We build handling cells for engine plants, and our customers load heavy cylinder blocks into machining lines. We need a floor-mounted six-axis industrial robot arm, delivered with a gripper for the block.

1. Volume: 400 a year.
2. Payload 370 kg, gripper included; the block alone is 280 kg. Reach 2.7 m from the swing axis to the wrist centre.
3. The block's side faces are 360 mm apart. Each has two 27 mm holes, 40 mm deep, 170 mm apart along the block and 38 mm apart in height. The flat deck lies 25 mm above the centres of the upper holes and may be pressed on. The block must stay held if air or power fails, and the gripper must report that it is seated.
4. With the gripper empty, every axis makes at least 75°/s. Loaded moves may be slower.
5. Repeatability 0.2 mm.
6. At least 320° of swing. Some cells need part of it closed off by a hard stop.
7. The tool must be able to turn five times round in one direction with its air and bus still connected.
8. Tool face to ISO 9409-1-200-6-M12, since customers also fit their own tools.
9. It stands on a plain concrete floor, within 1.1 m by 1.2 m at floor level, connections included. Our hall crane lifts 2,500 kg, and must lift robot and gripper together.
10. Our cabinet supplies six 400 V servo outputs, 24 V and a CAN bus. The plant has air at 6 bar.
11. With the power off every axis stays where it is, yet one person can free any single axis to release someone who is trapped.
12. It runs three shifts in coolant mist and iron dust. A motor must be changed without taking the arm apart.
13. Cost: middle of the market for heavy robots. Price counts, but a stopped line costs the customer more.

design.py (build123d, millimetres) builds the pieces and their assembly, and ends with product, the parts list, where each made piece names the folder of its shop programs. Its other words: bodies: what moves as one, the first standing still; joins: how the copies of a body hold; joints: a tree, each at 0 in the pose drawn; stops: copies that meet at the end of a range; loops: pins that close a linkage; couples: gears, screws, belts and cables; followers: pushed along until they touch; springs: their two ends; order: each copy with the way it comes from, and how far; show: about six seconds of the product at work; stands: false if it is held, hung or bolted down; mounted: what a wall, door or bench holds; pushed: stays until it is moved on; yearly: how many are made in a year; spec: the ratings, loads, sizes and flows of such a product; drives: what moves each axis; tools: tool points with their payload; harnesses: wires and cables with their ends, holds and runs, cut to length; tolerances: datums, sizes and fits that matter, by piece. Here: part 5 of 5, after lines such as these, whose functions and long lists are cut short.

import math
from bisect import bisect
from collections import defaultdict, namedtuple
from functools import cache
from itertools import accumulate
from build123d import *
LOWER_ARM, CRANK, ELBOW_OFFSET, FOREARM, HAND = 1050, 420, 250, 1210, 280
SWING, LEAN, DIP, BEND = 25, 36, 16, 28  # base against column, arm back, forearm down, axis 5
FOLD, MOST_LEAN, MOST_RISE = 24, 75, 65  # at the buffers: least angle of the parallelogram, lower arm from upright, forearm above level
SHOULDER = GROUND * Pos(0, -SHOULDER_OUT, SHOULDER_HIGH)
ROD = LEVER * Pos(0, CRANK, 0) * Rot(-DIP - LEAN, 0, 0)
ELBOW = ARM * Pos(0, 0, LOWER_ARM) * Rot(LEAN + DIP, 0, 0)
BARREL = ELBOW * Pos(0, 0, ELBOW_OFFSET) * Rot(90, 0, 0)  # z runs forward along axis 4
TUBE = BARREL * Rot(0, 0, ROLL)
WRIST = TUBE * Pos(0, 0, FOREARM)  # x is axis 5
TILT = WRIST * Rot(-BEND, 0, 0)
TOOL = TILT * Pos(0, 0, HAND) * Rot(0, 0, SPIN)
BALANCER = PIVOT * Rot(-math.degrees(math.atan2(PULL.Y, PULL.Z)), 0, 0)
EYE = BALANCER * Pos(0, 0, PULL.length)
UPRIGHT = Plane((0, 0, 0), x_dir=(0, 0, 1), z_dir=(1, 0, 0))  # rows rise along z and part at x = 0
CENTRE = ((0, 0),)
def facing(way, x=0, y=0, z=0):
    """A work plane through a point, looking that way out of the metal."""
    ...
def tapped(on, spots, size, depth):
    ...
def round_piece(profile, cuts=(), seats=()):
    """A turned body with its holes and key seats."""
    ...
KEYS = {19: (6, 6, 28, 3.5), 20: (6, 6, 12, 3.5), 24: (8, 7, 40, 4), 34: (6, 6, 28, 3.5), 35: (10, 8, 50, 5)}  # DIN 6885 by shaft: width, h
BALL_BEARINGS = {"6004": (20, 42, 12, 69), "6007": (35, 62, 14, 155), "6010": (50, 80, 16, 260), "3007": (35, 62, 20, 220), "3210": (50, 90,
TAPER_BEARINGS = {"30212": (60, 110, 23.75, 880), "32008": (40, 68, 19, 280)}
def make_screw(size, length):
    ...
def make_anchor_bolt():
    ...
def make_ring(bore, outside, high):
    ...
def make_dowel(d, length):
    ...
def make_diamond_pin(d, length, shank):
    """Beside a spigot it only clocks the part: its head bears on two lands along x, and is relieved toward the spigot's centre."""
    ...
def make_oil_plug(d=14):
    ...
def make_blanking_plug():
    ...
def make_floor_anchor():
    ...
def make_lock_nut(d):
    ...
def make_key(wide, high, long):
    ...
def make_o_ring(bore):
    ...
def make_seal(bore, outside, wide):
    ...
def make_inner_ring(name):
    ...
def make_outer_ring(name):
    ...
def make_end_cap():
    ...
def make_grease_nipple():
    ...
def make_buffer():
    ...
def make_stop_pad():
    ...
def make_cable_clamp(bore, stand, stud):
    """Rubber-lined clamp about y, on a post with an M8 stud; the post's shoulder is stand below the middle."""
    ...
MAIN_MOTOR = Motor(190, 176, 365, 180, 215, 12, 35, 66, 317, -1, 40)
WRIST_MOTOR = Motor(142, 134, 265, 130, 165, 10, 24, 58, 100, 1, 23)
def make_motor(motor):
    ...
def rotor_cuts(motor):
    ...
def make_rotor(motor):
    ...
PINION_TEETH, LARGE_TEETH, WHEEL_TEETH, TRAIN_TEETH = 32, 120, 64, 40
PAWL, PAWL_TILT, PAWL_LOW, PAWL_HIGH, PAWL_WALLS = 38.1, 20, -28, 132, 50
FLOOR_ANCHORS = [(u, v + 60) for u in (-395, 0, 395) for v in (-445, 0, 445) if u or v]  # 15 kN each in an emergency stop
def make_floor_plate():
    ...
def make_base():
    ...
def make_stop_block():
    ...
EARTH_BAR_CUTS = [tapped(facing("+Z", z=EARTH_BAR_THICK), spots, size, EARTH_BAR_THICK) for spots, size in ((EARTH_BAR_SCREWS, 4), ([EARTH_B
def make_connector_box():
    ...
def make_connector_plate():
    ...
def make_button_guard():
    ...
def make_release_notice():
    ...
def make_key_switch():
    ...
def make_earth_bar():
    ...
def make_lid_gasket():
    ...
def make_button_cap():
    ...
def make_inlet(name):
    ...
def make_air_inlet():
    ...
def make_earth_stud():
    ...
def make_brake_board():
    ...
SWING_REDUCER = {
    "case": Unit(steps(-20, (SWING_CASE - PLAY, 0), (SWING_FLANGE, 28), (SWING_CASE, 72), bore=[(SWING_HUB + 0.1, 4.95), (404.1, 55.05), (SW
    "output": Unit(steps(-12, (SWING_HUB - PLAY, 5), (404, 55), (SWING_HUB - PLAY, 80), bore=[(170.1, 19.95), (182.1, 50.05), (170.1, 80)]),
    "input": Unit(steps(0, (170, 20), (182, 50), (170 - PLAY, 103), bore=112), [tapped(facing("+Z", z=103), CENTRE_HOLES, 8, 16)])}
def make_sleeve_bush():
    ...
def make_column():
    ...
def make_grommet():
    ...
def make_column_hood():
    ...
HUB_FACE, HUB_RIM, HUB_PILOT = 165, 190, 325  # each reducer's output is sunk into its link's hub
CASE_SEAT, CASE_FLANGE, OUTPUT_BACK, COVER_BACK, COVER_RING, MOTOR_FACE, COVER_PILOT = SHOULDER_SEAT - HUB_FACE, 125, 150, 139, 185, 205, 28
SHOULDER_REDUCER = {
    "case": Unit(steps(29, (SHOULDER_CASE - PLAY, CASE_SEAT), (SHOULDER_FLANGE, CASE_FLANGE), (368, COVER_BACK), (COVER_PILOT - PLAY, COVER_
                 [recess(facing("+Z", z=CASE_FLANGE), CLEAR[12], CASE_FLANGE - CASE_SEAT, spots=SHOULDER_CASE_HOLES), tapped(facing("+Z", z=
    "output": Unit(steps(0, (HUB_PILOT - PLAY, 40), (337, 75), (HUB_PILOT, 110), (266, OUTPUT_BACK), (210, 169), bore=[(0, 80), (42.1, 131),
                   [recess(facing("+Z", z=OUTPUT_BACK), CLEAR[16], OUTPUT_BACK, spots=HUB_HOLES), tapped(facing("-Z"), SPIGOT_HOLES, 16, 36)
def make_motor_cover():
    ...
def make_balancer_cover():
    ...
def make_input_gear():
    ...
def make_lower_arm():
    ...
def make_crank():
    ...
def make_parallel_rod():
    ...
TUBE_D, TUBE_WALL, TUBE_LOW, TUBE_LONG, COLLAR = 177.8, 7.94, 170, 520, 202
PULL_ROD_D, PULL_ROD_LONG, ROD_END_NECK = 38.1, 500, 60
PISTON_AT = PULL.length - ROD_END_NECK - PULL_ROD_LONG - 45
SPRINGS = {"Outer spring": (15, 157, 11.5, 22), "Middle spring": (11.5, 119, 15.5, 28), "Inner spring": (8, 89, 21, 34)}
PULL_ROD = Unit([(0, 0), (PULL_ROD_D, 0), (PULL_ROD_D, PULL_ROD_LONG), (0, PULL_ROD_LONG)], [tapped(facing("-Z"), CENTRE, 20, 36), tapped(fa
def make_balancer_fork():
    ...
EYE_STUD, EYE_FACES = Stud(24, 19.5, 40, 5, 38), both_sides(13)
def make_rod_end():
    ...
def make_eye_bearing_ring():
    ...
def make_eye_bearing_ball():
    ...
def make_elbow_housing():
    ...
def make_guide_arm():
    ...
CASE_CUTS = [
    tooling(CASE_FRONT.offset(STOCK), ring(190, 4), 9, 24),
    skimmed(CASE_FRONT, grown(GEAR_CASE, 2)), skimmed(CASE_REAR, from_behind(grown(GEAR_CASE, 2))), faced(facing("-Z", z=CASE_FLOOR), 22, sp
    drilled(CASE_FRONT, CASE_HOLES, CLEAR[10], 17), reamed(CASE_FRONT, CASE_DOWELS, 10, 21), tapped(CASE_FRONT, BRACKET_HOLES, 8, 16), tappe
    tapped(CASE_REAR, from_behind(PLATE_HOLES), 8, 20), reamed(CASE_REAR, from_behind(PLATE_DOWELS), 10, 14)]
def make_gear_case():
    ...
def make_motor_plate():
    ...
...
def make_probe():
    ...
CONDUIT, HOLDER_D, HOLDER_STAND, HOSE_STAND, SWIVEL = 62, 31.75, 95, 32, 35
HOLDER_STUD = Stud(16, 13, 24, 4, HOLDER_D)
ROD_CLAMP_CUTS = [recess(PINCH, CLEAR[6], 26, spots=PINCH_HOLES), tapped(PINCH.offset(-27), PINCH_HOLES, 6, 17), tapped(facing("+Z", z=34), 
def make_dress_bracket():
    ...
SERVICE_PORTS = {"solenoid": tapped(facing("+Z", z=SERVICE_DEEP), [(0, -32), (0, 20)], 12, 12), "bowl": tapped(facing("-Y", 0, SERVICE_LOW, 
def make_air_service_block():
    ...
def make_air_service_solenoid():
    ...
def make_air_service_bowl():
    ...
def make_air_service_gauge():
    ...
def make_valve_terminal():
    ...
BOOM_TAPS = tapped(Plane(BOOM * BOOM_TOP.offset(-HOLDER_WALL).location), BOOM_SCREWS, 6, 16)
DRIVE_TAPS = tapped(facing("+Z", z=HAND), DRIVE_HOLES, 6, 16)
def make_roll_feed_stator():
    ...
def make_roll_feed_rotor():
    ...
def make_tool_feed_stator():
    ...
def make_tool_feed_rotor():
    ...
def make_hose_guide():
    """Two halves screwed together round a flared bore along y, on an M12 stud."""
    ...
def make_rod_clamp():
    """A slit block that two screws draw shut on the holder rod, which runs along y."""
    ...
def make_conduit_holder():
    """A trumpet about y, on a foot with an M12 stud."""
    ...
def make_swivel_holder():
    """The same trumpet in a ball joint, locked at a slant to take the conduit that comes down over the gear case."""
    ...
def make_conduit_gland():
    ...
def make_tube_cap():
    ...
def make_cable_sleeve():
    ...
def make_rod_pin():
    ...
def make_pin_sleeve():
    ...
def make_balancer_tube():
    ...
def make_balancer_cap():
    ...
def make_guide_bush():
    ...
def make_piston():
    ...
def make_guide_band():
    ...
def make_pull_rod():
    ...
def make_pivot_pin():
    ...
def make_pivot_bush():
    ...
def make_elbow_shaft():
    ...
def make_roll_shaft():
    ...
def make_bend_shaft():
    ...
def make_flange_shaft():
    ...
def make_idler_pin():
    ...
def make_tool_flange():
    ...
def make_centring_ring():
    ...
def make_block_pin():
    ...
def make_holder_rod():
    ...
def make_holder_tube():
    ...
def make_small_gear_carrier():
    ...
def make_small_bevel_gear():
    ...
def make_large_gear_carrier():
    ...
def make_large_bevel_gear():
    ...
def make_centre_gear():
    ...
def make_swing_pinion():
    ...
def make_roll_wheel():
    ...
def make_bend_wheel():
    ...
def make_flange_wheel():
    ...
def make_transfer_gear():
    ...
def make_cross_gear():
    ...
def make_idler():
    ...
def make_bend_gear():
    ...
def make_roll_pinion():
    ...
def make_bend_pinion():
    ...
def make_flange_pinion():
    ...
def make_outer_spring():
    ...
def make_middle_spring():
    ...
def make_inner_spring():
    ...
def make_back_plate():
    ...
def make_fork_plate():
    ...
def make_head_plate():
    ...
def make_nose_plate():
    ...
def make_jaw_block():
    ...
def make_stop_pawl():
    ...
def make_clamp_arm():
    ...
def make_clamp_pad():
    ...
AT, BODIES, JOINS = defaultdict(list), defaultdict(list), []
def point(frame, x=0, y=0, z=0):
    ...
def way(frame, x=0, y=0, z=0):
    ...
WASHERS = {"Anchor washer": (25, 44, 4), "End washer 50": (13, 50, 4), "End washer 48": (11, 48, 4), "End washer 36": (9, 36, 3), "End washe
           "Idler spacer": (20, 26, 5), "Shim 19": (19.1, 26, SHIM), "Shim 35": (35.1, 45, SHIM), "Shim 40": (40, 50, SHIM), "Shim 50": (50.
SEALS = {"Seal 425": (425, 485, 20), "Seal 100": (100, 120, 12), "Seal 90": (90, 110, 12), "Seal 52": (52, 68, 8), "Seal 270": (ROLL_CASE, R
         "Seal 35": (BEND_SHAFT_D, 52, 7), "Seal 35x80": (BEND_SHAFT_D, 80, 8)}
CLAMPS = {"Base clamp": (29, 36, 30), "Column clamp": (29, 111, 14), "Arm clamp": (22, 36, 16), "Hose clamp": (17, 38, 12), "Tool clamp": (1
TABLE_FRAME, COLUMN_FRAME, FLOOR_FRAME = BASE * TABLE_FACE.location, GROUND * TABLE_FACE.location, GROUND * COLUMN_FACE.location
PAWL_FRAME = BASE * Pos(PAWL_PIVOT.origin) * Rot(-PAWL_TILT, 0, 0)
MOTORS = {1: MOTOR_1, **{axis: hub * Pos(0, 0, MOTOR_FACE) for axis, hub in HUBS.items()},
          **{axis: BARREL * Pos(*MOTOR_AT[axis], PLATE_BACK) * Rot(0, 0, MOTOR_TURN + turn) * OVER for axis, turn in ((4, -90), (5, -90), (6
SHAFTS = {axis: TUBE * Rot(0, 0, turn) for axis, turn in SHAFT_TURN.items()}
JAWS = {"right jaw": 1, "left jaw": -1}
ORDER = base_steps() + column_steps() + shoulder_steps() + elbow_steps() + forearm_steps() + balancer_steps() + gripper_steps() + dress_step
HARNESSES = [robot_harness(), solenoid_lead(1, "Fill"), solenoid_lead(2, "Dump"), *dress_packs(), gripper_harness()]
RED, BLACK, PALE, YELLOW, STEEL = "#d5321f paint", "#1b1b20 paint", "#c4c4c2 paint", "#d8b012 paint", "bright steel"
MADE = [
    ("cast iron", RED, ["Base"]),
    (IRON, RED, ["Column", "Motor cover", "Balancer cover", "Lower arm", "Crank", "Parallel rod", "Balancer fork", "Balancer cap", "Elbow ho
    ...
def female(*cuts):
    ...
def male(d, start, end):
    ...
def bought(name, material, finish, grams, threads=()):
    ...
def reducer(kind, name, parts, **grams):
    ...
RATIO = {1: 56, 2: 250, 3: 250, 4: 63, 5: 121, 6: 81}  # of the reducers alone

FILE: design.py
SHOULDER_UNIT = "two-stage cycloidal reducer with main bearings and seal, 416 x 170 mm, 250:1, 8000 N m rated, 20000 N m peak"
PIECES = {name: {"folder": name.lower().replace(" ", "_"), "material": material, "finish": finish} for material, finish, names in MADE for name in names}
PIECES["Holder rod"]["threads"] = male(16, -HOLDER_STUD.groove, -HOLDER_STUD.long)
PIECES["Rod end"]["threads"] = male(24, -ROD_END_NECK - EYE_STUD.groove, -ROD_END_NECK - EYE_STUD.long)
PIECES["Pull rod"]["threads"] = female(PULL_ROD.cuts[1])
PIECES["Jaw block"]["threads"] = female(JAW_CUTS[1])
PIECES["Gear case"]["threads"] = female(*[cut for cut in CASE_CUTS if cut.d == 16])
PIECES |= reducer("Swing", "hollow cycloidal reducer with main bearings and seals, 480 mm, 56:1, 3900 N m rated, 9800 N m peak", SWING_REDUCER, case=26000, output=70000, input=10000)
PIECES |= reducer("Shoulder", SHOULDER_UNIT, SHOULDER_REDUCER, case=31000, output=88000)
PIECES |= reducer("Roll", "hollow cycloidal reducer with two taper roller main bearings for 10000 N m of tilt, 270 mm, 63:1, 2700 N m rated, 6500 N m peak", ROLL_REDUCER, carrier=25000, case=21000, input=6500)
PIECES |= reducer("Bend", "cycloidal reducer with main bearings and seal, 252 x 120 mm, 121:1, 2100 N m rated, 5250 N m peak", BEND_REDUCER, case=7000, output=18500, input=700)
PIECES |= reducer("Flange", "cycloidal reducer with main bearings, seal and input shaft, 200 mm, 81:1, 1200 N m rated, 3000 N m peak", FLANGE_REDUCER, case=8000, output=7000, input=900)
for kind, motor, rating, grams in (("Main", MAIN_MOTOR, "400 V, 8 kW, 38 N m at 2000 rpm, 4000 rpm at most, 48 N m at rest, 140 N m peak, 24 V brake 72 N m", 43000), ("Wrist", WRIST_MOTOR, "400 V, 4.8 kW at 3700 rpm, 20 N m at rest, 55 N m peak, 24 V brake 22 N m", 18500)):
    name = f"AC servo motor {rating}, multi-turn absolute encoder"
    PIECES |= {f"{kind} motor": bought(name, "steel", BLACK, 0.75 * grams), f"{kind} motor rotor": bought(name, "steel", STEEL, 0.25 * grams, female(*rotor_cuts(motor)))}
for name, (bore, outside, wide, grams) in {**BALL_BEARINGS, **TAPER_BEARINGS}.items():
    kind = "taper roller" if name in TAPER_BEARINGS else "sealed C3 double-row angular contact ball" if name[0] == "3" else "sealed ball"
    PIECES |= {f"Bearing {name} {side} ring": bought(f"{kind} bearing {bore} x {outside} x {wide} ({name})", "bearing steel 100Cr6", "ground steel", grams / 2) for side in ("inner", "outer")}
PIECES |= {name: {"bought": name.replace("Screw", "ISO4762"), "finish": "blackened steel"} for name in AT if name.startswith("Screw")}
PIECES |= {f"Key {w}x{h}x{l}": bought(f"parallel key with round ends, {w} x {h} x {l}, to DIN 6885", "steel C45", STEEL, round(w * h * l * 0.0075)) for w, h, l, _ in KEYS.values()}
PIECES |= {name: bought(f"rotary shaft seal {d} x {outside} x {wide}, type A, nbr", "rubber NBR", "black rubber", round((outside**2 - d**2) * wide / 700)) for name, (d, outside, wide) in SEALS.items()}
PIECES |= {name: {"bought": f"ORING {name[7:]}x3", "material": "rubber NBR"} for name in AT if name.startswith("O-ring")}
PIECES |= {name: bought(f"shaft end washer {d} x {outside} x {high}", "steel", "blackened steel", round((outside**2 - d**2) * high / 162)) for name, (d, outside, high) in WASHERS.items() if name.startswith("End")}
PIECES |= {name: bought(f"rubber-lined cable clamp {bore} mm, {stand} high on a post with an M8 stud", "steel", "zinc steel", 30 + 2 * stand, male(8, -stand, -stand - stud)) for name, (bore, stand, stud) in CLAMPS.items()}
PIECES |= {name: bought(f"shim washer {d} x {outside} to DIN 988, picked at fitting", "steel", STEEL, d // 10) for name, (d, outside, _) in WASHERS.items() if name.startswith("Shim")}
EYE_BEARING, CLAMP_UNIT = "spherical plain bearing GE40, 40 x 62 x 28, maintenance-free", "guided air cylinder, bore 80, stroke 50, 6 bar, with spring-applied rod lock"
AIR_SERVICE = "air service unit with filter, regulator, ports for a soft-start and a dump valve, and bus node, 10 bar"
ROLL_FEED, TOOL_FEED_UNIT = (f"ring-shaped rotary feed-through, {bore} bore, endless, with two air passages 10 bar and a slip ring of five ways 60 V 2 A" for bore in (206, 166))
JAW_GUIDE, JAW_UNIT = "profile rail guide size 30, 490 long, with two long carriages", "air cylinder with opposed pistons, bore 50, stroke 2 x 45, 6 bar, with spring-applied rod locks"
PIECES |= {
    **{name: {"folder": name.lower().replace(" ", "_"), "material": "spring steel", "finish": "blackened steel"} for name in SPRINGS},
    "Brake release board": {"folder": "brake_release_board", "material": "FR4", "finish": "green"},
    "Shoulder reducer input gear": bought(SHOULDER_UNIT, "steel", STEEL, 1100),
    "Anchor bolt": {"bought": "ISO4017 M24x80", "finish": "blackened steel"}, "Anchor washer": {"bought": "ISO7089 M24"},
    **{name: {"bought": name.replace("Dowel", "ISO2338")} for name in AT if name.startswith("Dowel")},
    **{f"Diamond pin {size}": bought(f"stepped diamond locating pin {size}, shank m6, hardened and ground", "steel", STEEL, grams) for size, grams in (("12x30", 23), ("10x24", 13))},
    "Board spacer": bought("spacer sleeve 3.2 x 6 x 6, nylon", "PA6", "white plastic", 0.3),
    "Oil plug": bought("hexagon socket taper screw plug DIN 906 M14x1.5", "steel", "blackened steel", 9, male(14, 1, -9)),
    "Buffer": bought("polyurethane buffer 56 x 56 x 24 with M10 stud", "rubber", "black rubber", 80, male(10, 0, -14)),
    "Signal inlet": bought("heavy-duty bulkhead socket, size 10 B, three modules of 25 x 4 A, 50 V", "aluminium", "grey paint", 260),
    "Power inlet": bought("heavy-duty bulkhead socket, size 24 B, six modules: three of 4 x 40 A 830 V, two of 6 x 16 A 500 V, one of 17 x 10 A", "aluminium", "grey paint", 480),
    "Key switch": bought("key switch 22 mm, one make contact, 24 V 10 A, spring return, key out when off", "steel", "chrome", 70, male(22, 0, -16)),
    "Key switch nut": bought("lock nut M22x1.5", "brass", "nickel", 12, female(tapped(facing("-Z"), CENTRE, 22, 6))),
    "Earth bar": bought("earth and screen bar 15 x 8, eight M4 and one M6", "brass", "brass", 160, female(*EARTH_BAR_CUTS)),
    **{f"{size} bevel gear": bought(f"mitre gear, module {BEVEL_MODULE}, {bevel.teeth} teeth, case-hardened and ground, of a matched pair", "steel", "ground steel", grams) for size, bevel, grams in (("Small", SMALL_BEVEL, 480), ("Large", LARGE_BEVEL, 1100))},
    "Stop pad": bought("polyurethane stop pad 110 x 40 x 25, bonded to a steel plate", "rubber", "black rubber", 330),
    "Grease nipple": bought("grease nipple DIN 71412 A, M8", "steel", "zinc steel", 5, male(8, 0, -6)),
    "End cap": bought("rubber-covered sealing cap 100 x 8, nbr", "rubber NBR", "black rubber", 60),
    "Sleeve bush": bought("flared cable protection bush for an 88 bore", "PA6", "black plastic", 30),
    "Guide bush": bought("flanged bush 1 1/2 x 1 3/4 inch, oil-filled sintered bronze", "bronze", "bronze", 70),
    "Guide band": {**bought("piston guide tape 9.7 x 1.5, bronze-filled PTFE, cut from the roll", "PTFE", "brown plastic", 23), "flexible": True},
    "Jaw rail": bought(JAW_GUIDE, "steel", "ground steel", 2200), "Jaw carriage": bought(JAW_GUIDE, "steel", "blackened steel", 1160, female(CARRIAGE_TAP)),
    "Jaw cylinder": bought(JAW_UNIT, "aluminium", "#2c2c30 paint", 2400), "Jaw piston": bought(JAW_UNIT, "steel", "chrome", 400, male(12, jaw_piston()[-1][1], jaw_piston()[-1][1] + 20)),
    "Air inlet": bought("bulkhead push-in fitting 8 mm, M14x1.5", "brass", "nickel", 35, male(14, 0, -16)),
    "Earth stud": bought("earth stud M6 with collar, toothed lock washer and nut", "brass", "brass", 12, male(6, 0, -6)),
    "Eye bearing ring": bought(EYE_BEARING, "steel", STEEL, 160), "Eye bearing ball": bought(EYE_BEARING, "steel", STEEL, 160),
    "Floor anchor": bought("bonded anchor 20 x 260 with washer and nut", "steel", "zinc steel", 250),
    "Bulkhead nut": bought("lock nut M14x1.5 of the bulkhead fitting", "brass", "nickel", 8, female(tapped(facing("-Z"), CENTRE, 14, 6))),
    "Button cap": bought("sealing cap with plunger for a 6 mm tactile switch, 1 mm travel", "silicone", "black rubber", 1),
    "Grommet": bought("cable grommet sleeve 49 x 56 x 38", "rubber NBR", "black rubber", 35),
    "Release notice": bought("self-adhesive notice plate 190 x 26 x 1.5, printed: axes 2 to 6 sink when freed, sling or prop the arm first", "aluminium", YELLOW, 20),
    "Blanking plug": bought("hexagon socket taper screw plug M8, sealant-coated", "steel", "blackened steel", 3, male(8, 1, -9)),
    "Idler spacer": bought("spacer ring 20 x 26 x 5", "steel", STEEL, 8),
    "Tube cap": bought("ribbed tube plug for a 1 inch bore", "rubber", "black rubber", 9),
    "Clamp cylinder": bought(CLAMP_UNIT, "aluminium", "#77755c paint", 7000, female(*CYLINDER_TAPS)), "Clamp slide": bought(CLAMP_UNIT, "aluminium", "#6f6e62 paint", 3500, female(tapped(facing("+Z", 0, CLAMP_HIGH, SLIDE_FACE - BACK_THICK), HEAD_HOLES, 10, 22))),
    "Probe": bought("spring-loaded part probe with proximity switch, 24 V, M16", "brass", "brass", 450, male(16, 0, -38)),
    "Valve terminal": bought("fieldbus valve terminal, two 5/2 and two 3/2 solenoid valves 24 V, four inputs", "aluminium", "#2c2c30 paint", 900),
    "Air service block": bought(AIR_SERVICE, "aluminium", "#a9a9b0 paint", 2300, female(*SERVICE_PORTS.values())), "Air service solenoid": bought("screw-in solenoid air valve 24 V, M12", "steel", "black plastic", 110, male(12, 0, -10)),
    "Air service bowl": bought("filter bowl with drain, M20", "PC", "#5b86ad plastic", 90, male(20, 0, -10)), "Air service gauge": bought("pressure gauge 40 mm, 0 to 10 bar, M10", "ABS", "black plastic", 50, male(10, 0, -10)),
    "Roll feed stator": bought(ROLL_FEED, "aluminium", RED, 2600), "Roll feed rotor": bought(ROLL_FEED, "aluminium", RED, 2800),
    "Tool feed stator": bought(TOOL_FEED_UNIT, "aluminium", RED, 1600, female(BOOM_TAPS)), "Tool feed rotor": bought(TOOL_FEED_UNIT, "aluminium", RED, 1800, female(DRIVE_TAPS)),
    "Hose guide": bought("split hose clamp 18 mm with flared ends, M12 stud", "PA6", "#3a3a40 plastic", 220, male(12, 0, -16)),
    "Rod clamp": bought("slit tube clamp 1 1/4 inch, M12", "aluminium", "aluminium", 300, female(*ROD_CLAMP_CUTS)),
    "Conduit holder": bought("dress pack conduit holder 62 mm with trumpet, M12 stud", "PA6", "black plastic", 500, male(12, 34 - HOLDER_STAND, 22 - HOLDER_STAND)),
    "Swivel holder": bought("dress pack conduit holder 62 mm with locking ball joint, M12 stud", "PA6", "black plastic", 450, male(12, 34 - HOLDER_STAND, 22 - HOLDER_STAND)),
    "Conduit gland": bought("snap-in conduit gland 62 mm", "PA6", "black plastic", 70)}


SWING_RANGE, LEAN_RANGE, FOLD_RANGE = [SWING - 180, SWING + 180], [LEAN - MOST_LEAN, LEAN + MOST_LEAN], [FOLD - 90 - LEAN - DIP, 90 - FOLD - LEAN - DIP]


def hinge(name, on, moves, frame, axis, **more):
    return {"name": name, "type": "hinge", "on": on, "moves": moves, "at": point(frame), "axis": way(frame, **{axis: 1}), **more}


def stop(joint, at, *between):
    return {"joint": joint, "at": at, "between": between}


def others_held(axis):
    """While one axis runs alone, the drives of the other five hold them, though rod and gears couple them to it."""
    return {f"axis {other}": 0 for other in MOTORS if other != axis}


def keyed(driver, follower, frame, d, z):
    return {"between": [follower, driver], "at": point(frame, d / 2, 0, z), "axis": way(frame, z=1)}


def couple(follows, drive, ratio, *between, **more):
    return {"follows": follows, "drive": drive, "ratio": ratio, "between": between, **more}


def drive(axis, kind, number, rated, peak, speed, coupled=0):
    return {"joint": f"axis {axis}", "by": [f"{kind} motor-{number}", f"{kind} motor rotor-{number}"], "rated": rated, "peak": peak, "speed": speed, "brake": True, **({"with": f"axis {coupled}"} if coupled else {})}


def copies(piece, shape):
    return [place * shape for place in AT[piece]]


if __name__ == "__main__":
    assembly = Compound(children=[
        *copies("Floor plate", make_floor_plate()),  # Floor plate
        *copies("Base", make_base()),  # Base
        *copies("Connector box", make_connector_box()),  # Connector box
        *copies("Centre gear", make_centre_gear()),  # Centre gear
        *copies("Stop block", make_stop_block()),  # Stop block
        *copies("Column", make_column()),  # Column
        *copies("Cable sleeve", make_cable_sleeve()),  # Cable sleeve
        *copies("Swing pinion", make_swing_pinion()),  # Swing pinion
        *copies("Column hood", make_column_hood()),  # Column hood
        *copies("Lower arm", make_lower_arm()),  # Lower arm
        *copies("Crank", make_crank()),  # Crank
        *copies("Motor cover", make_motor_cover()),  # Motor cover
        *copies("Balancer cover", make_balancer_cover()),  # Balancer cover
        *copies("Elbow housing", make_elbow_housing()),  # Elbow housing
        *copies("Elbow shaft", make_elbow_shaft()),  # Elbow shaft
        *copies("Guide arm", make_guide_arm()),  # Guide arm
        *copies("Parallel rod", make_parallel_rod()),  # Parallel rod
        *copies("Rod pin", make_rod_pin()),  # Rod pin
        *copies("Pin sleeve", make_pin_sleeve()),  # Pin sleeve
        *copies("Roll shaft", make_roll_shaft()),  # Roll shaft
        *copies("Gear case", make_gear_case()),  # Gear case
        *copies("Forearm", make_forearm()),  # Forearm
        *copies("Large gear carrier", make_large_gear_carrier()),  # Large gear carrier
        *copies("Large bevel gear", make_large_bevel_gear()),  # Large bevel gear
        *copies("Small bevel gear", make_small_bevel_gear()),  # Small bevel gear
        *copies("Bend shaft", make_bend_shaft()),  # Bend shaft
        *copies("Flange shaft", make_flange_shaft()),  # Flange shaft
        *copies("Wrist housing", make_wrist_housing()),  # Wrist housing
        *copies("Tilting body", make_tilting_body()),  # Tilting body
        *copies("Bend gear", make_bend_gear()),  # Bend gear
        *copies("Small gear carrier", make_small_gear_carrier()),  # Small gear carrier
        *copies("Transfer gear", make_transfer_gear()),  # Transfer gear
        *copies("Cross gear", make_cross_gear()),  # Cross gear
        *copies("Tool flange", make_tool_flange()),  # Tool flange
        *copies("Top cover", make_top_cover()),  # Top cover
        *copies("Idler pin", make_idler_pin()),  # Idler pin
        *copies("Idler", make_idler()),  # Idler
        *copies("Bottom cover", make_bottom_cover()),  # Bottom cover
        *copies("Roll wheel", make_roll_wheel()),  # Roll wheel
        *copies("Bend wheel", make_bend_wheel()),  # Bend wheel
        *copies("Flange wheel", make_flange_wheel()),  # Flange wheel
        *copies("Motor plate", make_motor_plate()),  # Motor plate
        *copies("Roll pinion", make_roll_pinion()),  # Roll pinion
        *copies("Bend pinion", make_bend_pinion()),  # Bend pinion
        *copies("Flange pinion", make_flange_pinion()),  # Flange pinion
        *copies("Pull rod", make_pull_rod()),  # Pull rod
        *copies("Piston", make_piston()),  # Piston
        *copies("Balancer fork", make_balancer_fork()),  # Balancer fork
        *copies("Balancer tube", make_balancer_tube()),  # Balancer tube
        *copies("Outer spring", make_outer_spring()),  # Outer spring
        *copies("Middle spring", make_middle_spring()),  # Middle spring
        *copies("Inner spring", make_inner_spring()),  # Inner spring
        *copies("Balancer cap", make_balancer_cap()),  # Balancer cap
        *copies("Guide bush", make_guide_bush()),  # Guide bush
        *copies("Rod end", make_rod_end()),  # Rod end
        *copies("Pivot bush", make_pivot_bush()),  # Pivot bush
        *copies("Pivot pin", make_pivot_pin()),  # Pivot pin
        *copies("Centring ring", make_centring_ring()),  # Centring ring
        *copies("Back plate", make_back_plate()),  # Back plate
        *copies("Jaw block", make_jaw_block()),  # Jaw block
        *copies("Fork plate", make_fork_plate()),  # Fork plate
        *copies("Block pin", make_block_pin()),  # Block pin
        *copies("Clamp arm", make_clamp_arm()),  # Clamp arm
        *copies("Head plate", make_head_plate()),  # Head plate
        *copies("Nose plate", make_nose_plate()),  # Nose plate
        *copies("Clamp pad", make_clamp_pad()),  # Clamp pad
        *copies("Holder tube", make_holder_tube()),  # Holder tube
        *copies("Holder rod", make_holder_rod()),  # Holder rod
        *copies("Dress bracket", make_dress_bracket()),  # Dress bracket
        *copies("Connector plate", make_connector_plate()),  # Connector plate
        *copies("Brake release board", make_brake_board()),  # Brake release board
        *copies("Lid gasket", make_lid_gasket()),  # Lid gasket
        *copies("Stop pawl", make_stop_pawl()),  # Stop pawl
        *copies("Button guard", make_button_guard()),  # Button guard
        *copies("Release notice", make_release_notice()),  # Release notice
        *copies("Floor anchor", make_floor_anchor()),  # Floor anchor
        *copies("Base clamp", make_cable_clamp(*CLAMPS["Base clamp"])),  # Base clamp
        *copies("Anchor washer", make_ring(*WASHERS["Anchor washer"])),  # Anchor washer
        *copies("Anchor bolt", make_anchor_bolt()),  # Anchor bolt
        *copies("Swing reducer case", round_piece(*SWING_REDUCER["case"])),  # Swing reducer case
        *copies("Swing reducer output", round_piece(*SWING_REDUCER["output"])),  # Swing reducer output
        *copies("Swing reducer input", round_piece(*SWING_REDUCER["input"])),  # Swing reducer input
        *copies("Main motor", make_motor(MAIN_MOTOR)),  # Main motor
        *copies("Main motor rotor", make_rotor(MAIN_MOTOR)),  # Main motor rotor
        *copies("Key 10x8x50", make_key(10, 8, 50)),  # Key 10x8x50
        *copies("End washer 48", make_ring(*WASHERS["End washer 48"])),  # End washer 48
        *copies("O-ring 180", make_o_ring(180)),  # O-ring 180
        *copies("Oil plug", make_oil_plug()),  # Oil plug
        *copies("Grommet", make_grommet()),  # Grommet
        *copies("Column clamp", make_cable_clamp(*CLAMPS["Column clamp"])),  # Column clamp
        *copies("Arm clamp", make_cable_clamp(*CLAMPS["Arm clamp"])),  # Arm clamp
        *copies("Bearing 30212 inner ring", make_inner_ring("30212")),  # Bearing 30212 inner ring
        *copies("Bearing 30212 outer ring", make_outer_ring("30212")),  # Bearing 30212 outer ring
        *copies("Shim 60", make_ring(*WASHERS["Shim 60"])),  # Shim 60
        *copies("Bearing 61840 inner ring", make_inner_ring("61840")),  # Bearing 61840 inner ring
        *copies("Bearing 61840 outer ring", make_outer_ring("61840")),  # Bearing 61840 outer ring
        *copies("Shoulder reducer case", round_piece(*SHOULDER_REDUCER["case"])),  # Shoulder reducer case
        *copies("Shoulder reducer output", round_piece(*SHOULDER_REDUCER["output"])),  # Shoulder reducer output
        *copies("O-ring 280", make_o_ring(COVER_PILOT)),  # O-ring 280
        *copies("Shoulder reducer input gear", make_input_gear()),  # Shoulder reducer input gear
        *copies("Bearing 32008 inner ring", make_inner_ring("32008")),  # Bearing 32008 inner ring
        *copies("Bearing 32008 outer ring", make_outer_ring("32008")),  # Bearing 32008 outer ring
        *copies("Shim 40", make_ring(*WASHERS["Shim 40"])),  # Shim 40
        *copies("Roll reducer carrier", round_piece(*ROLL_REDUCER["carrier"])),  # Roll reducer carrier
        *copies("Roll reducer case", round_piece(*ROLL_REDUCER["case"])),  # Roll reducer case
        *copies("Roll reducer input", round_piece(*ROLL_REDUCER["input"])),  # Roll reducer input
        *copies("Dowel 10x24", make_dowel(10, 24)),  # Dowel 10x24
        *copies("Bearing 3210 inner ring", make_inner_ring("3210")),  # Bearing 3210 inner ring
        *copies("Bearing 3210 outer ring", make_outer_ring("3210")),  # Bearing 3210 outer ring
        *copies("Key 6x6x28", make_key(6, 6, 28)),  # Key 6x6x28
        *copies("Bearing 3007 inner ring", make_inner_ring("3007")),  # Bearing 3007 inner ring
        *copies("Bearing 3007 outer ring", make_outer_ring("3007")),  # Bearing 3007 outer ring
        *copies("Flange reducer case", round_piece(*FLANGE_REDUCER["case"])),  # Flange reducer case
        *copies("Flange reducer output", round_piece(*FLANGE_REDUCER["output"])),  # Flange reducer output
        *copies("Flange reducer input", round_piece(*FLANGE_REDUCER["input"])),  # Flange reducer input
        *copies("Blanking plug", make_blanking_plug()),  # Blanking plug
        *copies("Bearing 61916 inner ring", make_inner_ring("61916")),  # Bearing 61916 inner ring
        *copies("Bearing 61916 outer ring", make_outer_ring("61916")),  # Bearing 61916 outer ring
        *copies("Bend reducer case", round_piece(*BEND_REDUCER["case"])),  # Bend reducer case
        *copies("Bend reducer output", round_piece(*BEND_REDUCER["output"])),  # Bend reducer output
        *copies("Bend reducer input", round_piece(*BEND_REDUCER["input"])),  # Bend reducer input
        *copies("Key 6x6x12", make_key(6, 6, 12)),  # Key 6x6x12
        *copies("End washer 28", make_ring(*WASHERS["End washer 28"])),  # End washer 28
        *copies("End washer 50", make_ring(*WASHERS["End washer 50"])),  # End washer 50
        *copies("O-ring 160", make_o_ring(160)),  # O-ring 160
        *copies("Idler spacer", make_ring(*WASHERS["Idler spacer"])),  # Idler spacer
        *copies("Bearing 6004 inner ring", make_inner_ring("6004")),  # Bearing 6004 inner ring
        *copies("Bearing 6004 outer ring", make_outer_ring("6004")),  # Bearing 6004 outer ring
        *copies("Dowel 6x20", make_dowel(6, 20)),  # Dowel 6x20
        *copies("Buffer", make_buffer()),  # Buffer
        *copies("Bearing 6010 inner ring", make_inner_ring("6010")),  # Bearing 6010 inner ring
        *copies("Bearing 6010 outer ring", make_outer_ring("6010")),  # Bearing 6010 outer ring
        *copies("Bearing 6007 inner ring", make_inner_ring("6007")),  # Bearing 6007 inner ring
        *copies("Bearing 6007 outer ring", make_outer_ring("6007")),  # Bearing 6007 outer ring
        *copies("Wrist motor", make_motor(WRIST_MOTOR)),  # Wrist motor
        *copies("Wrist motor rotor", make_rotor(WRIST_MOTOR)),  # Wrist motor rotor
        *copies("Key 8x7x40", make_key(8, 7, 40)),  # Key 8x7x40
        *copies("End washer 36", make_ring(*WASHERS["End washer 36"])),  # End washer 36
        *copies("O-ring 130", make_o_ring(130)),  # O-ring 130
        *copies("Eye bearing ring", make_eye_bearing_ring()),  # Eye bearing ring
        *copies("Eye bearing ball", make_eye_bearing_ball()),  # Eye bearing ball
        *copies("Dowel 12x30", make_dowel(12, 30)),  # Dowel 12x30
        *copies("Diamond pin 12x30", make_diamond_pin(12, 30, 14)),  # Diamond pin 12x30
        *copies("Diamond pin 10x24", make_diamond_pin(10, 24, 12)),  # Diamond pin 10x24
        *copies("Rod clamp", make_rod_clamp()),  # Rod clamp
        *copies("Clamp cylinder", make_clamp_cylinder()),  # Clamp cylinder
        *copies("Clamp slide", make_clamp_slide()),  # Clamp slide
        *copies("Hose clamp", make_cable_clamp(*CLAMPS["Hose clamp"])),  # Hose clamp
        *copies("Tool clamp", make_cable_clamp(*CLAMPS["Tool clamp"])),  # Tool clamp
        *copies("Probe", make_probe()),  # Probe
        *copies("Conduit holder", make_conduit_holder()),  # Conduit holder
        *copies("Tube cap", make_tube_cap()),  # Tube cap
        *copies("Swivel holder", make_swivel_holder()),  # Swivel holder
        *copies("Conduit gland", make_conduit_gland()),  # Conduit gland
        *copies("Valve terminal", make_valve_terminal()),  # Valve terminal
        *copies("Air service block", make_air_service_block()),  # Air service block
        *copies("Air service solenoid", make_air_service_solenoid()),  # Air service solenoid
        *copies("Air service bowl", make_air_service_bowl()),  # Air service bowl
        *copies("Air service gauge", make_air_service_gauge()),  # Air service gauge
        *copies("Roll feed stator", make_roll_feed_stator()),  # Roll feed stator
        *copies("Roll feed rotor", make_roll_feed_rotor()),  # Roll feed rotor
        *copies("Tool feed stator", make_tool_feed_stator()),  # Tool feed stator
        *copies("Tool feed rotor", make_tool_feed_rotor()),  # Tool feed rotor
        *copies("Hose guide", make_hose_guide()),  # Hose guide
        *copies("Seal 425", make_seal(*SEALS["Seal 425"])),  # Seal 425
        *copies("Seal 100", make_seal(*SEALS["Seal 100"])),  # Seal 100
        *copies("Seal 90", make_seal(*SEALS["Seal 90"])),  # Seal 90
        *copies("Seal 52", make_seal(*SEALS["Seal 52"])),  # Seal 52
        *copies("Seal 270", make_seal(*SEALS["Seal 270"])),  # Seal 270
        *copies("Seal 80", make_seal(*SEALS["Seal 80"])),  # Seal 80
        *copies("Seal 35", make_seal(*SEALS["Seal 35"])),  # Seal 35
        *copies("Seal 35x80", make_seal(*SEALS["Seal 35x80"])),  # Seal 35x80
        *copies("Signal inlet", make_inlet("Signal inlet")),  # Signal inlet
        *copies("Power inlet", make_inlet("Power inlet")),  # Power inlet
        *copies("Shim 19", make_ring(*WASHERS["Shim 19"])),  # Shim 19
        *copies("Shim 35", make_ring(*WASHERS["Shim 35"])),  # Shim 35
        *copies("Shim 50", make_ring(*WASHERS["Shim 50"])),  # Shim 50
        *copies("Key switch", make_key_switch()),  # Key switch
        *copies("Earth bar", make_earth_bar()),  # Earth bar
        *copies("Stop pad", make_stop_pad()),  # Stop pad
        *copies("Grease nipple", make_grease_nipple()),  # Grease nipple
        *copies("End cap", make_end_cap()),  # End cap
        *copies("Sleeve bush", make_sleeve_bush()),  # Sleeve bush
        *copies("Guide band", make_guide_band()),  # Guide band
        *copies("Jaw rail", make_jaw_rail()),  # Jaw rail
        *copies("Jaw carriage", make_jaw_carriage()),  # Jaw carriage
        *copies("Jaw cylinder", make_jaw_cylinder()),  # Jaw cylinder
        *copies("Jaw piston", make_jaw_piston()),  # Jaw piston
        *copies("Key switch nut", make_lock_nut(22)),  # Key switch nut
        *copies("Dowel 12x70", make_dowel(12, 70)),  # Dowel 12x70
        *copies("Air inlet", make_air_inlet()),  # Air inlet
        *copies("Bulkhead nut", make_lock_nut(14)),  # Bulkhead nut
        *copies("Button cap", make_button_cap()),  # Button cap
        *copies("Earth stud", make_earth_stud()),  # Earth stud
        *copies("Board spacer", make_ring(*WASHERS["Board spacer"])),  # Board spacer
        *copies("Screw M3x12", make_screw(3, 12)),  # Screw M3x12
        *copies("Screw M4x10", make_screw(4, 10)),  # Screw M4x10
        *copies("Screw M4x16", make_screw(4, 16)),  # Screw M4x16
        *copies("Screw M5x16", make_screw(5, 16)),  # Screw M5x16
        *copies("Screw M5x18", make_screw(5, 18)),  # Screw M5x18
        *copies("Screw M6x16", make_screw(6, 16)),  # Screw M6x16
        *copies("Screw M6x20", make_screw(6, 20)),  # Screw M6x20
        *copies("Screw M6x40", make_screw(6, 40)),  # Screw M6x40
        *copies("Screw M6x45", make_screw(6, 45)),  # Screw M6x45
        *copies("Screw M8x20", make_screw(8, 20)),  # Screw M8x20
        *copies("Screw M8x25", make_screw(8, 25)),  # Screw M8x25
        *copies("Screw M8x30", make_screw(8, 30)),  # Screw M8x30
        *copies("Screw M8x35", make_screw(8, 35)),  # Screw M8x35
        *copies("Screw M8x40", make_screw(8, 40)),  # Screw M8x40
        *copies("Screw M8x45", make_screw(8, 45)),  # Screw M8x45
        *copies("Screw M8x65", make_screw(8, 65)),  # Screw M8x65
        *copies("Screw M10x25", make_screw(10, 25)),  # Screw M10x25
        *copies("Screw M10x30", make_screw(10, 30)),  # Screw M10x30
        *copies("Screw M10x35", make_screw(10, 35)),  # Screw M10x35
        *copies("Screw M10x45", make_screw(10, 45)),  # Screw M10x45
        *copies("Screw M10x50", make_screw(10, 50)),  # Screw M10x50
        *copies("Screw M10x55", make_screw(10, 55)),  # Screw M10x55
        *copies("Screw M10x60", make_screw(10, 60)),  # Screw M10x60
        *copies("Screw M12x25", make_screw(12, 25)),  # Screw M12x25
        *copies("Screw M12x35", make_screw(12, 35)),  # Screw M12x35
        *copies("Screw M12x40", make_screw(12, 40)),  # Screw M12x40
        *copies("Screw M12x45", make_screw(12, 45)),  # Screw M12x45
        *copies("Screw M12x90", make_screw(12, 90)),  # Screw M12x90
        *copies("Screw M12x140", make_screw(12, 140)),  # Screw M12x140
        *copies("Screw M16x55", make_screw(16, 55)),  # Screw M16x55
        *copies("Screw M16x110", make_screw(16, 110)),  # Screw M16x110
        *copies("Screw M16x180", make_screw(16, 180)),  # Screw M16x180
        *copies("Screw M16x130", make_screw(16, 130)),  # Screw M16x130
        *copies("Screw M20x55", make_screw(20, 55)),  # Screw M20x55
    ])

product = {
    "name": "Six-axis industrial robot, 370 kg at 2.7 m, with engine block gripper",
    "yearly": 400,
    "pieces": PIECES,
    "bodies": BODIES,
    "joins": JOINS,

    "joints": [
        hinge("axis 1", "base", "column", COLUMN_FRAME, "z", range=SWING_RANGE),
        hinge("axis 2", "column", "lower arm", SHOULDER * Pos(HUB_FACE + 50, 0, 0), "x", range=LEAN_RANGE, after=others_held(2)),
        # Axis 3 counts against the lower arm: 132 degrees at any one lean, and 206 against the column, from 65 above level to 141 below.
        # The crank's pad stops the forearm at MOST_RISE, so the whole fold is free only with the arm leaning forward.
        hinge("axis 3", "lower arm", "elbow", ELBOW, "x", range=FOLD_RANGE, after={"axis 2": 45}),
        hinge("axis 4", "elbow", "forearm", BARREL * Pos(0, 0, 105), "z", range=[-2700, 2700], after=others_held(4)),
        hinge("axis 5", "forearm", "hand", WRIST, "x", range=[BEND - 125, BEND + 125], after=others_held(5)),
        hinge("axis 6", "hand", "flange", TILT * Pos(0, 0, 215), "z", range=[-2700, 2700], after=others_held(6)),
        {"name": "clamp", "type": "slide", "on": "flange", "moves": "clamp", "at": point(TOOL, 0, 125, BACK_THICK + 95), "axis": way(TOOL, y=-1), "range": [0, CLAMP_STROKE]},
        *[{"name": jaw, "type": "slide", "on": "flange", "moves": jaw, "at": point(TOOL, sign * CARRIAGE_AT, RAIL_MID + RAIL_ROWS[1], BACK_THICK + 15), "axis": way(TOOL, x=sign), "range": [0, JAW_STROKE]} for jaw, sign in JAWS.items()],
        hinge("pawl", "base", "pawl", PAWL_FRAME, "x", range=[0, 2 * PAWL_TILT]),
        hinge("crank", "column", "crank", SHOULDER * Pos(-HUB_FACE - 50, 0, 0), "x"), hinge("rod", "crank", "rod", ROD, "x"),
        hinge("balancer", "column", "balancer", BALANCER, "x"),
        {"name": "piston", "type": "slide", "on": "balancer", "moves": "piston", "at": point(BALANCER, z=TUBE_LOW + TUBE_LONG), "axis": way(BALANCER, z=1)},
        hinge("centre gear", "column", "centre gear", COLUMN_FRAME * Pos(0, 0, 35), "z"),
        *[hinge(f"rotor {axis}", "column" if axis < 4 else "elbow", f"rotor {axis}", frame, "z") for axis, frame in MOTORS.items()],
        *[hinge(f"wheel {axis}", "elbow", f"wheel {axis}", BARREL * Pos(0, 0, z), "z") for axis, z in ((4, 95), (5, -104), (6, -175))],
        *[hinge(f"shaft {axis}", "forearm", f"shaft {axis}", TUBE * Pos(0, 0, APEX - z), "z") for axis, z in ((5, 87), (6, 56))],
        *[hinge(name, "forearm", name, WRIST * Pos(x, 0, z), "x") for name, x, z in (("cross 5", -87, -CROSS), ("idler 5", 11 - BEND_TRAIN, -CROSS / 2), ("input 5", -103, 0), ("cross 6", 56, -CROSS), ("idler 6", 119, -CROSS / 2), ("transfer gear", 56, 0))],
        hinge("centre bevel", "hand", "centre bevel", WRIST * Pos(56, 0, 0), "x"), hinge("input 6", "hand", "input 6", TILT * Pos(0, 0, 115), "z")],
    "stops": [
        *[stop(joint, at, "Stop pawl-1", "Base-1") for joint, ends in (("axis 1", SWING_RANGE), ("pawl", (0, 2 * PAWL_TILT))) for at in ends],
        stop("axis 2", LEAN_RANGE[0], "Lower arm-1", "Stop pad-2"), stop("axis 2", LEAN_RANGE[1], "Lower arm-1", "Stop pad-1"),
        stop("axis 3", FOLD_RANGE[0], "Parallel rod-1", "Buffer-1"), stop("axis 3", FOLD_RANGE[1], "Parallel rod-1", "Buffer-1"),
        *[stop("clamp", at, "Clamp slide-1", "Clamp cylinder-1") for at in (0, CLAMP_STROKE)],
        *[stop(jaw, at, f"Jaw piston-{k}", "Jaw cylinder-1") for k, jaw in enumerate(JAWS, 1) for at in (0, JAW_STROKE)]],
    "followers": [{"joint": "pawl", "between": ["Stop pawl-1", "Column-1"], "pushed": True}],
    "loops": [
        {"between": ["rod", "elbow"], "at": point(ROD, z=LOWER_ARM), "axis": [1, 0, 0]},
        {"between": ["piston", "elbow"], "at": point(EYE), "axis": [1, 0, 0]},
        keyed("centre bevel", "transfer gear", WRIST * UPRIGHT.location, *TRANSFER_GEAR.seats[0]),
        keyed("shaft 5", "wheel 5", SHAFTS[5], *BEND_SHAFT.seats[0]), keyed("shaft 6", "wheel 6", SHAFTS[6], *FLANGE_SHAFT.seats[0])],
    "couples": [
        couple("centre gear", "axis 1", RATIO[1], "Swing reducer input-1", "Swing reducer output-1", unit=True),
        couple("rotor 1", "centre gear", -LARGE_TEETH / PINION_TEETH, "Swing pinion-1", "Centre gear-1"),
        couple("rotor 2", "axis 2", RATIO[2], "Shoulder reducer input gear-2", "Shoulder reducer output-2", unit=True),
        couple("rotor 3", "crank", -RATIO[3], "Shoulder reducer input gear-1", "Shoulder reducer output-1", unit=True),
        couple("wheel 4", "axis 4", -RATIO[4], "Roll reducer input-1", "Roll reducer case-1", unit=True),
        couple("rotor 4", "wheel 4", LARGE_TEETH / PINION_TEETH, "Roll pinion-1", "Roll wheel-1"),
        couple("input 5", "axis 5", RATIO[5], "Bend reducer input-1", "Bend reducer output-1", unit=True),
        couple("idler 5", "input 5", -1, "Idler-2", "Bend gear-1"), couple("cross 5", "idler 5", -1, "Cross gear-1", "Idler-2"),
        couple("shaft 5", "cross 5", -1, "Large bevel gear-1", "Large bevel gear-2"),
        couple("rotor 5", "wheel 5", WHEEL_TEETH / PINION_TEETH, "Bend pinion-1", "Bend wheel-1"),
        couple("input 6", "axis 6", RATIO[6], "Flange reducer input-1", "Flange reducer output-1", unit=True),
        couple("centre bevel", "input 6", -1, "Small bevel gear-3", "Small bevel gear-2"),
        couple("idler 6", "transfer gear", -1, "Idler-1", "Transfer gear-1"), couple("cross 6", "idler 6", -1, "Transfer gear-2", "Idler-1"),
        couple("shaft 6", "cross 6", 1, "Small bevel gear-1", "Small bevel gear-4"),
        couple("rotor 6", "wheel 6", WHEEL_TEETH / PINION_TEETH, "Flange pinion-1", "Flange wheel-1")],
    "springs": [{"copy": f"{name}-1", "from": ["piston", point(BALANCER, z=PISTON_AT + spring[3])], "to": ["balancer", point(BALANCER, z=TUBE_LOW + TUBE_LONG)]} for name, spring in SPRINGS.items()],
    # Motor 3's current is limited to spare the crank, where its drive sits
    "drives": [
        drive(1, "Main", 1, 3900, 9800, 85), drive(2, "Main", 3, 8000, 20000, 85), drive(3, "Main", 2, 8000, 18000, 85, 2),
        drive(4, "Wrist", 1, 2700, 6500, 90), drive(5, "Wrist", 2, 2100, 5250, 90, 4), drive(6, "Wrist", 3, 1200, 3000, 120, 5),  # motor 6 turns with axis 4 too
        *[{"joint": jaw, "by": ["Jaw cylinder-1", f"Jaw piston-{k}"], "rated": 890, "peak": 990, "speed": 100, "brake": True} for k, jaw in enumerate(JAWS, 1)],
        {"joint": "clamp", "by": ["Clamp cylinder-1", "Clamp slide-1"], "rated": 2700, "peak": 3000, "speed": 100, "brake": True}],
    "tools": [{"on": "Tool flange-1", "at": point(TOOL), "payload_kg": 370}],
    "tolerances": {"together": [["Elbow housing", "Gear case"], ["Gear case", "Motor plate"], ["Wrist housing", "Top cover"], ["Wrist housing", "Bottom cover"]]},
    "harnesses": HARNESSES,
    "order": ORDER,
    "show": [
        {"move": {"axis 1": -25, "axis 2": 40, "axis 3": -28, "axis 4": -25, "axis 5": -5, "axis 6": 28, **dict.fromkeys(JAWS, JAW_STROKE)}, "seconds": 1.4},
        {"move": dict.fromkeys(JAWS, 0), "seconds": 0.6},
        {"move": {"clamp": CLAMP_STROKE}, "seconds": 0.6},
        {"move": {"axis 1": 15, "axis 2": 22, "axis 3": -36, "axis 4": -40, "axis 5": 24, "axis 6": 38}, "seconds": 1.2},
        {"move": {"axis 1": 80, "axis 2": 62, "axis 3": -46, "axis 4": -57, "axis 5": -4, "axis 6": 54}, "seconds": 1.4},
        {"move": {"clamp": 0, **dict.fromkeys(JAWS, JAW_STROKE)}, "seconds": 0.6},
        {"move": dict.fromkeys([*(f"axis {axis}" for axis in MOTORS), *JAWS], 0), "seconds": 1.6}],
    "stands": False,
    "mounted": ["Floor plate-1", *[f"Floor anchor-{k + 1}" for k in range(len(FLOOR_ANCHORS))]],
    "spec": {"grams": 2100000 + 225000 + 75000, "volts": 400, "mates": [["Tool flange-1", "PCD 200"]]},  # robot, floor plate, gripper and dress pack
}
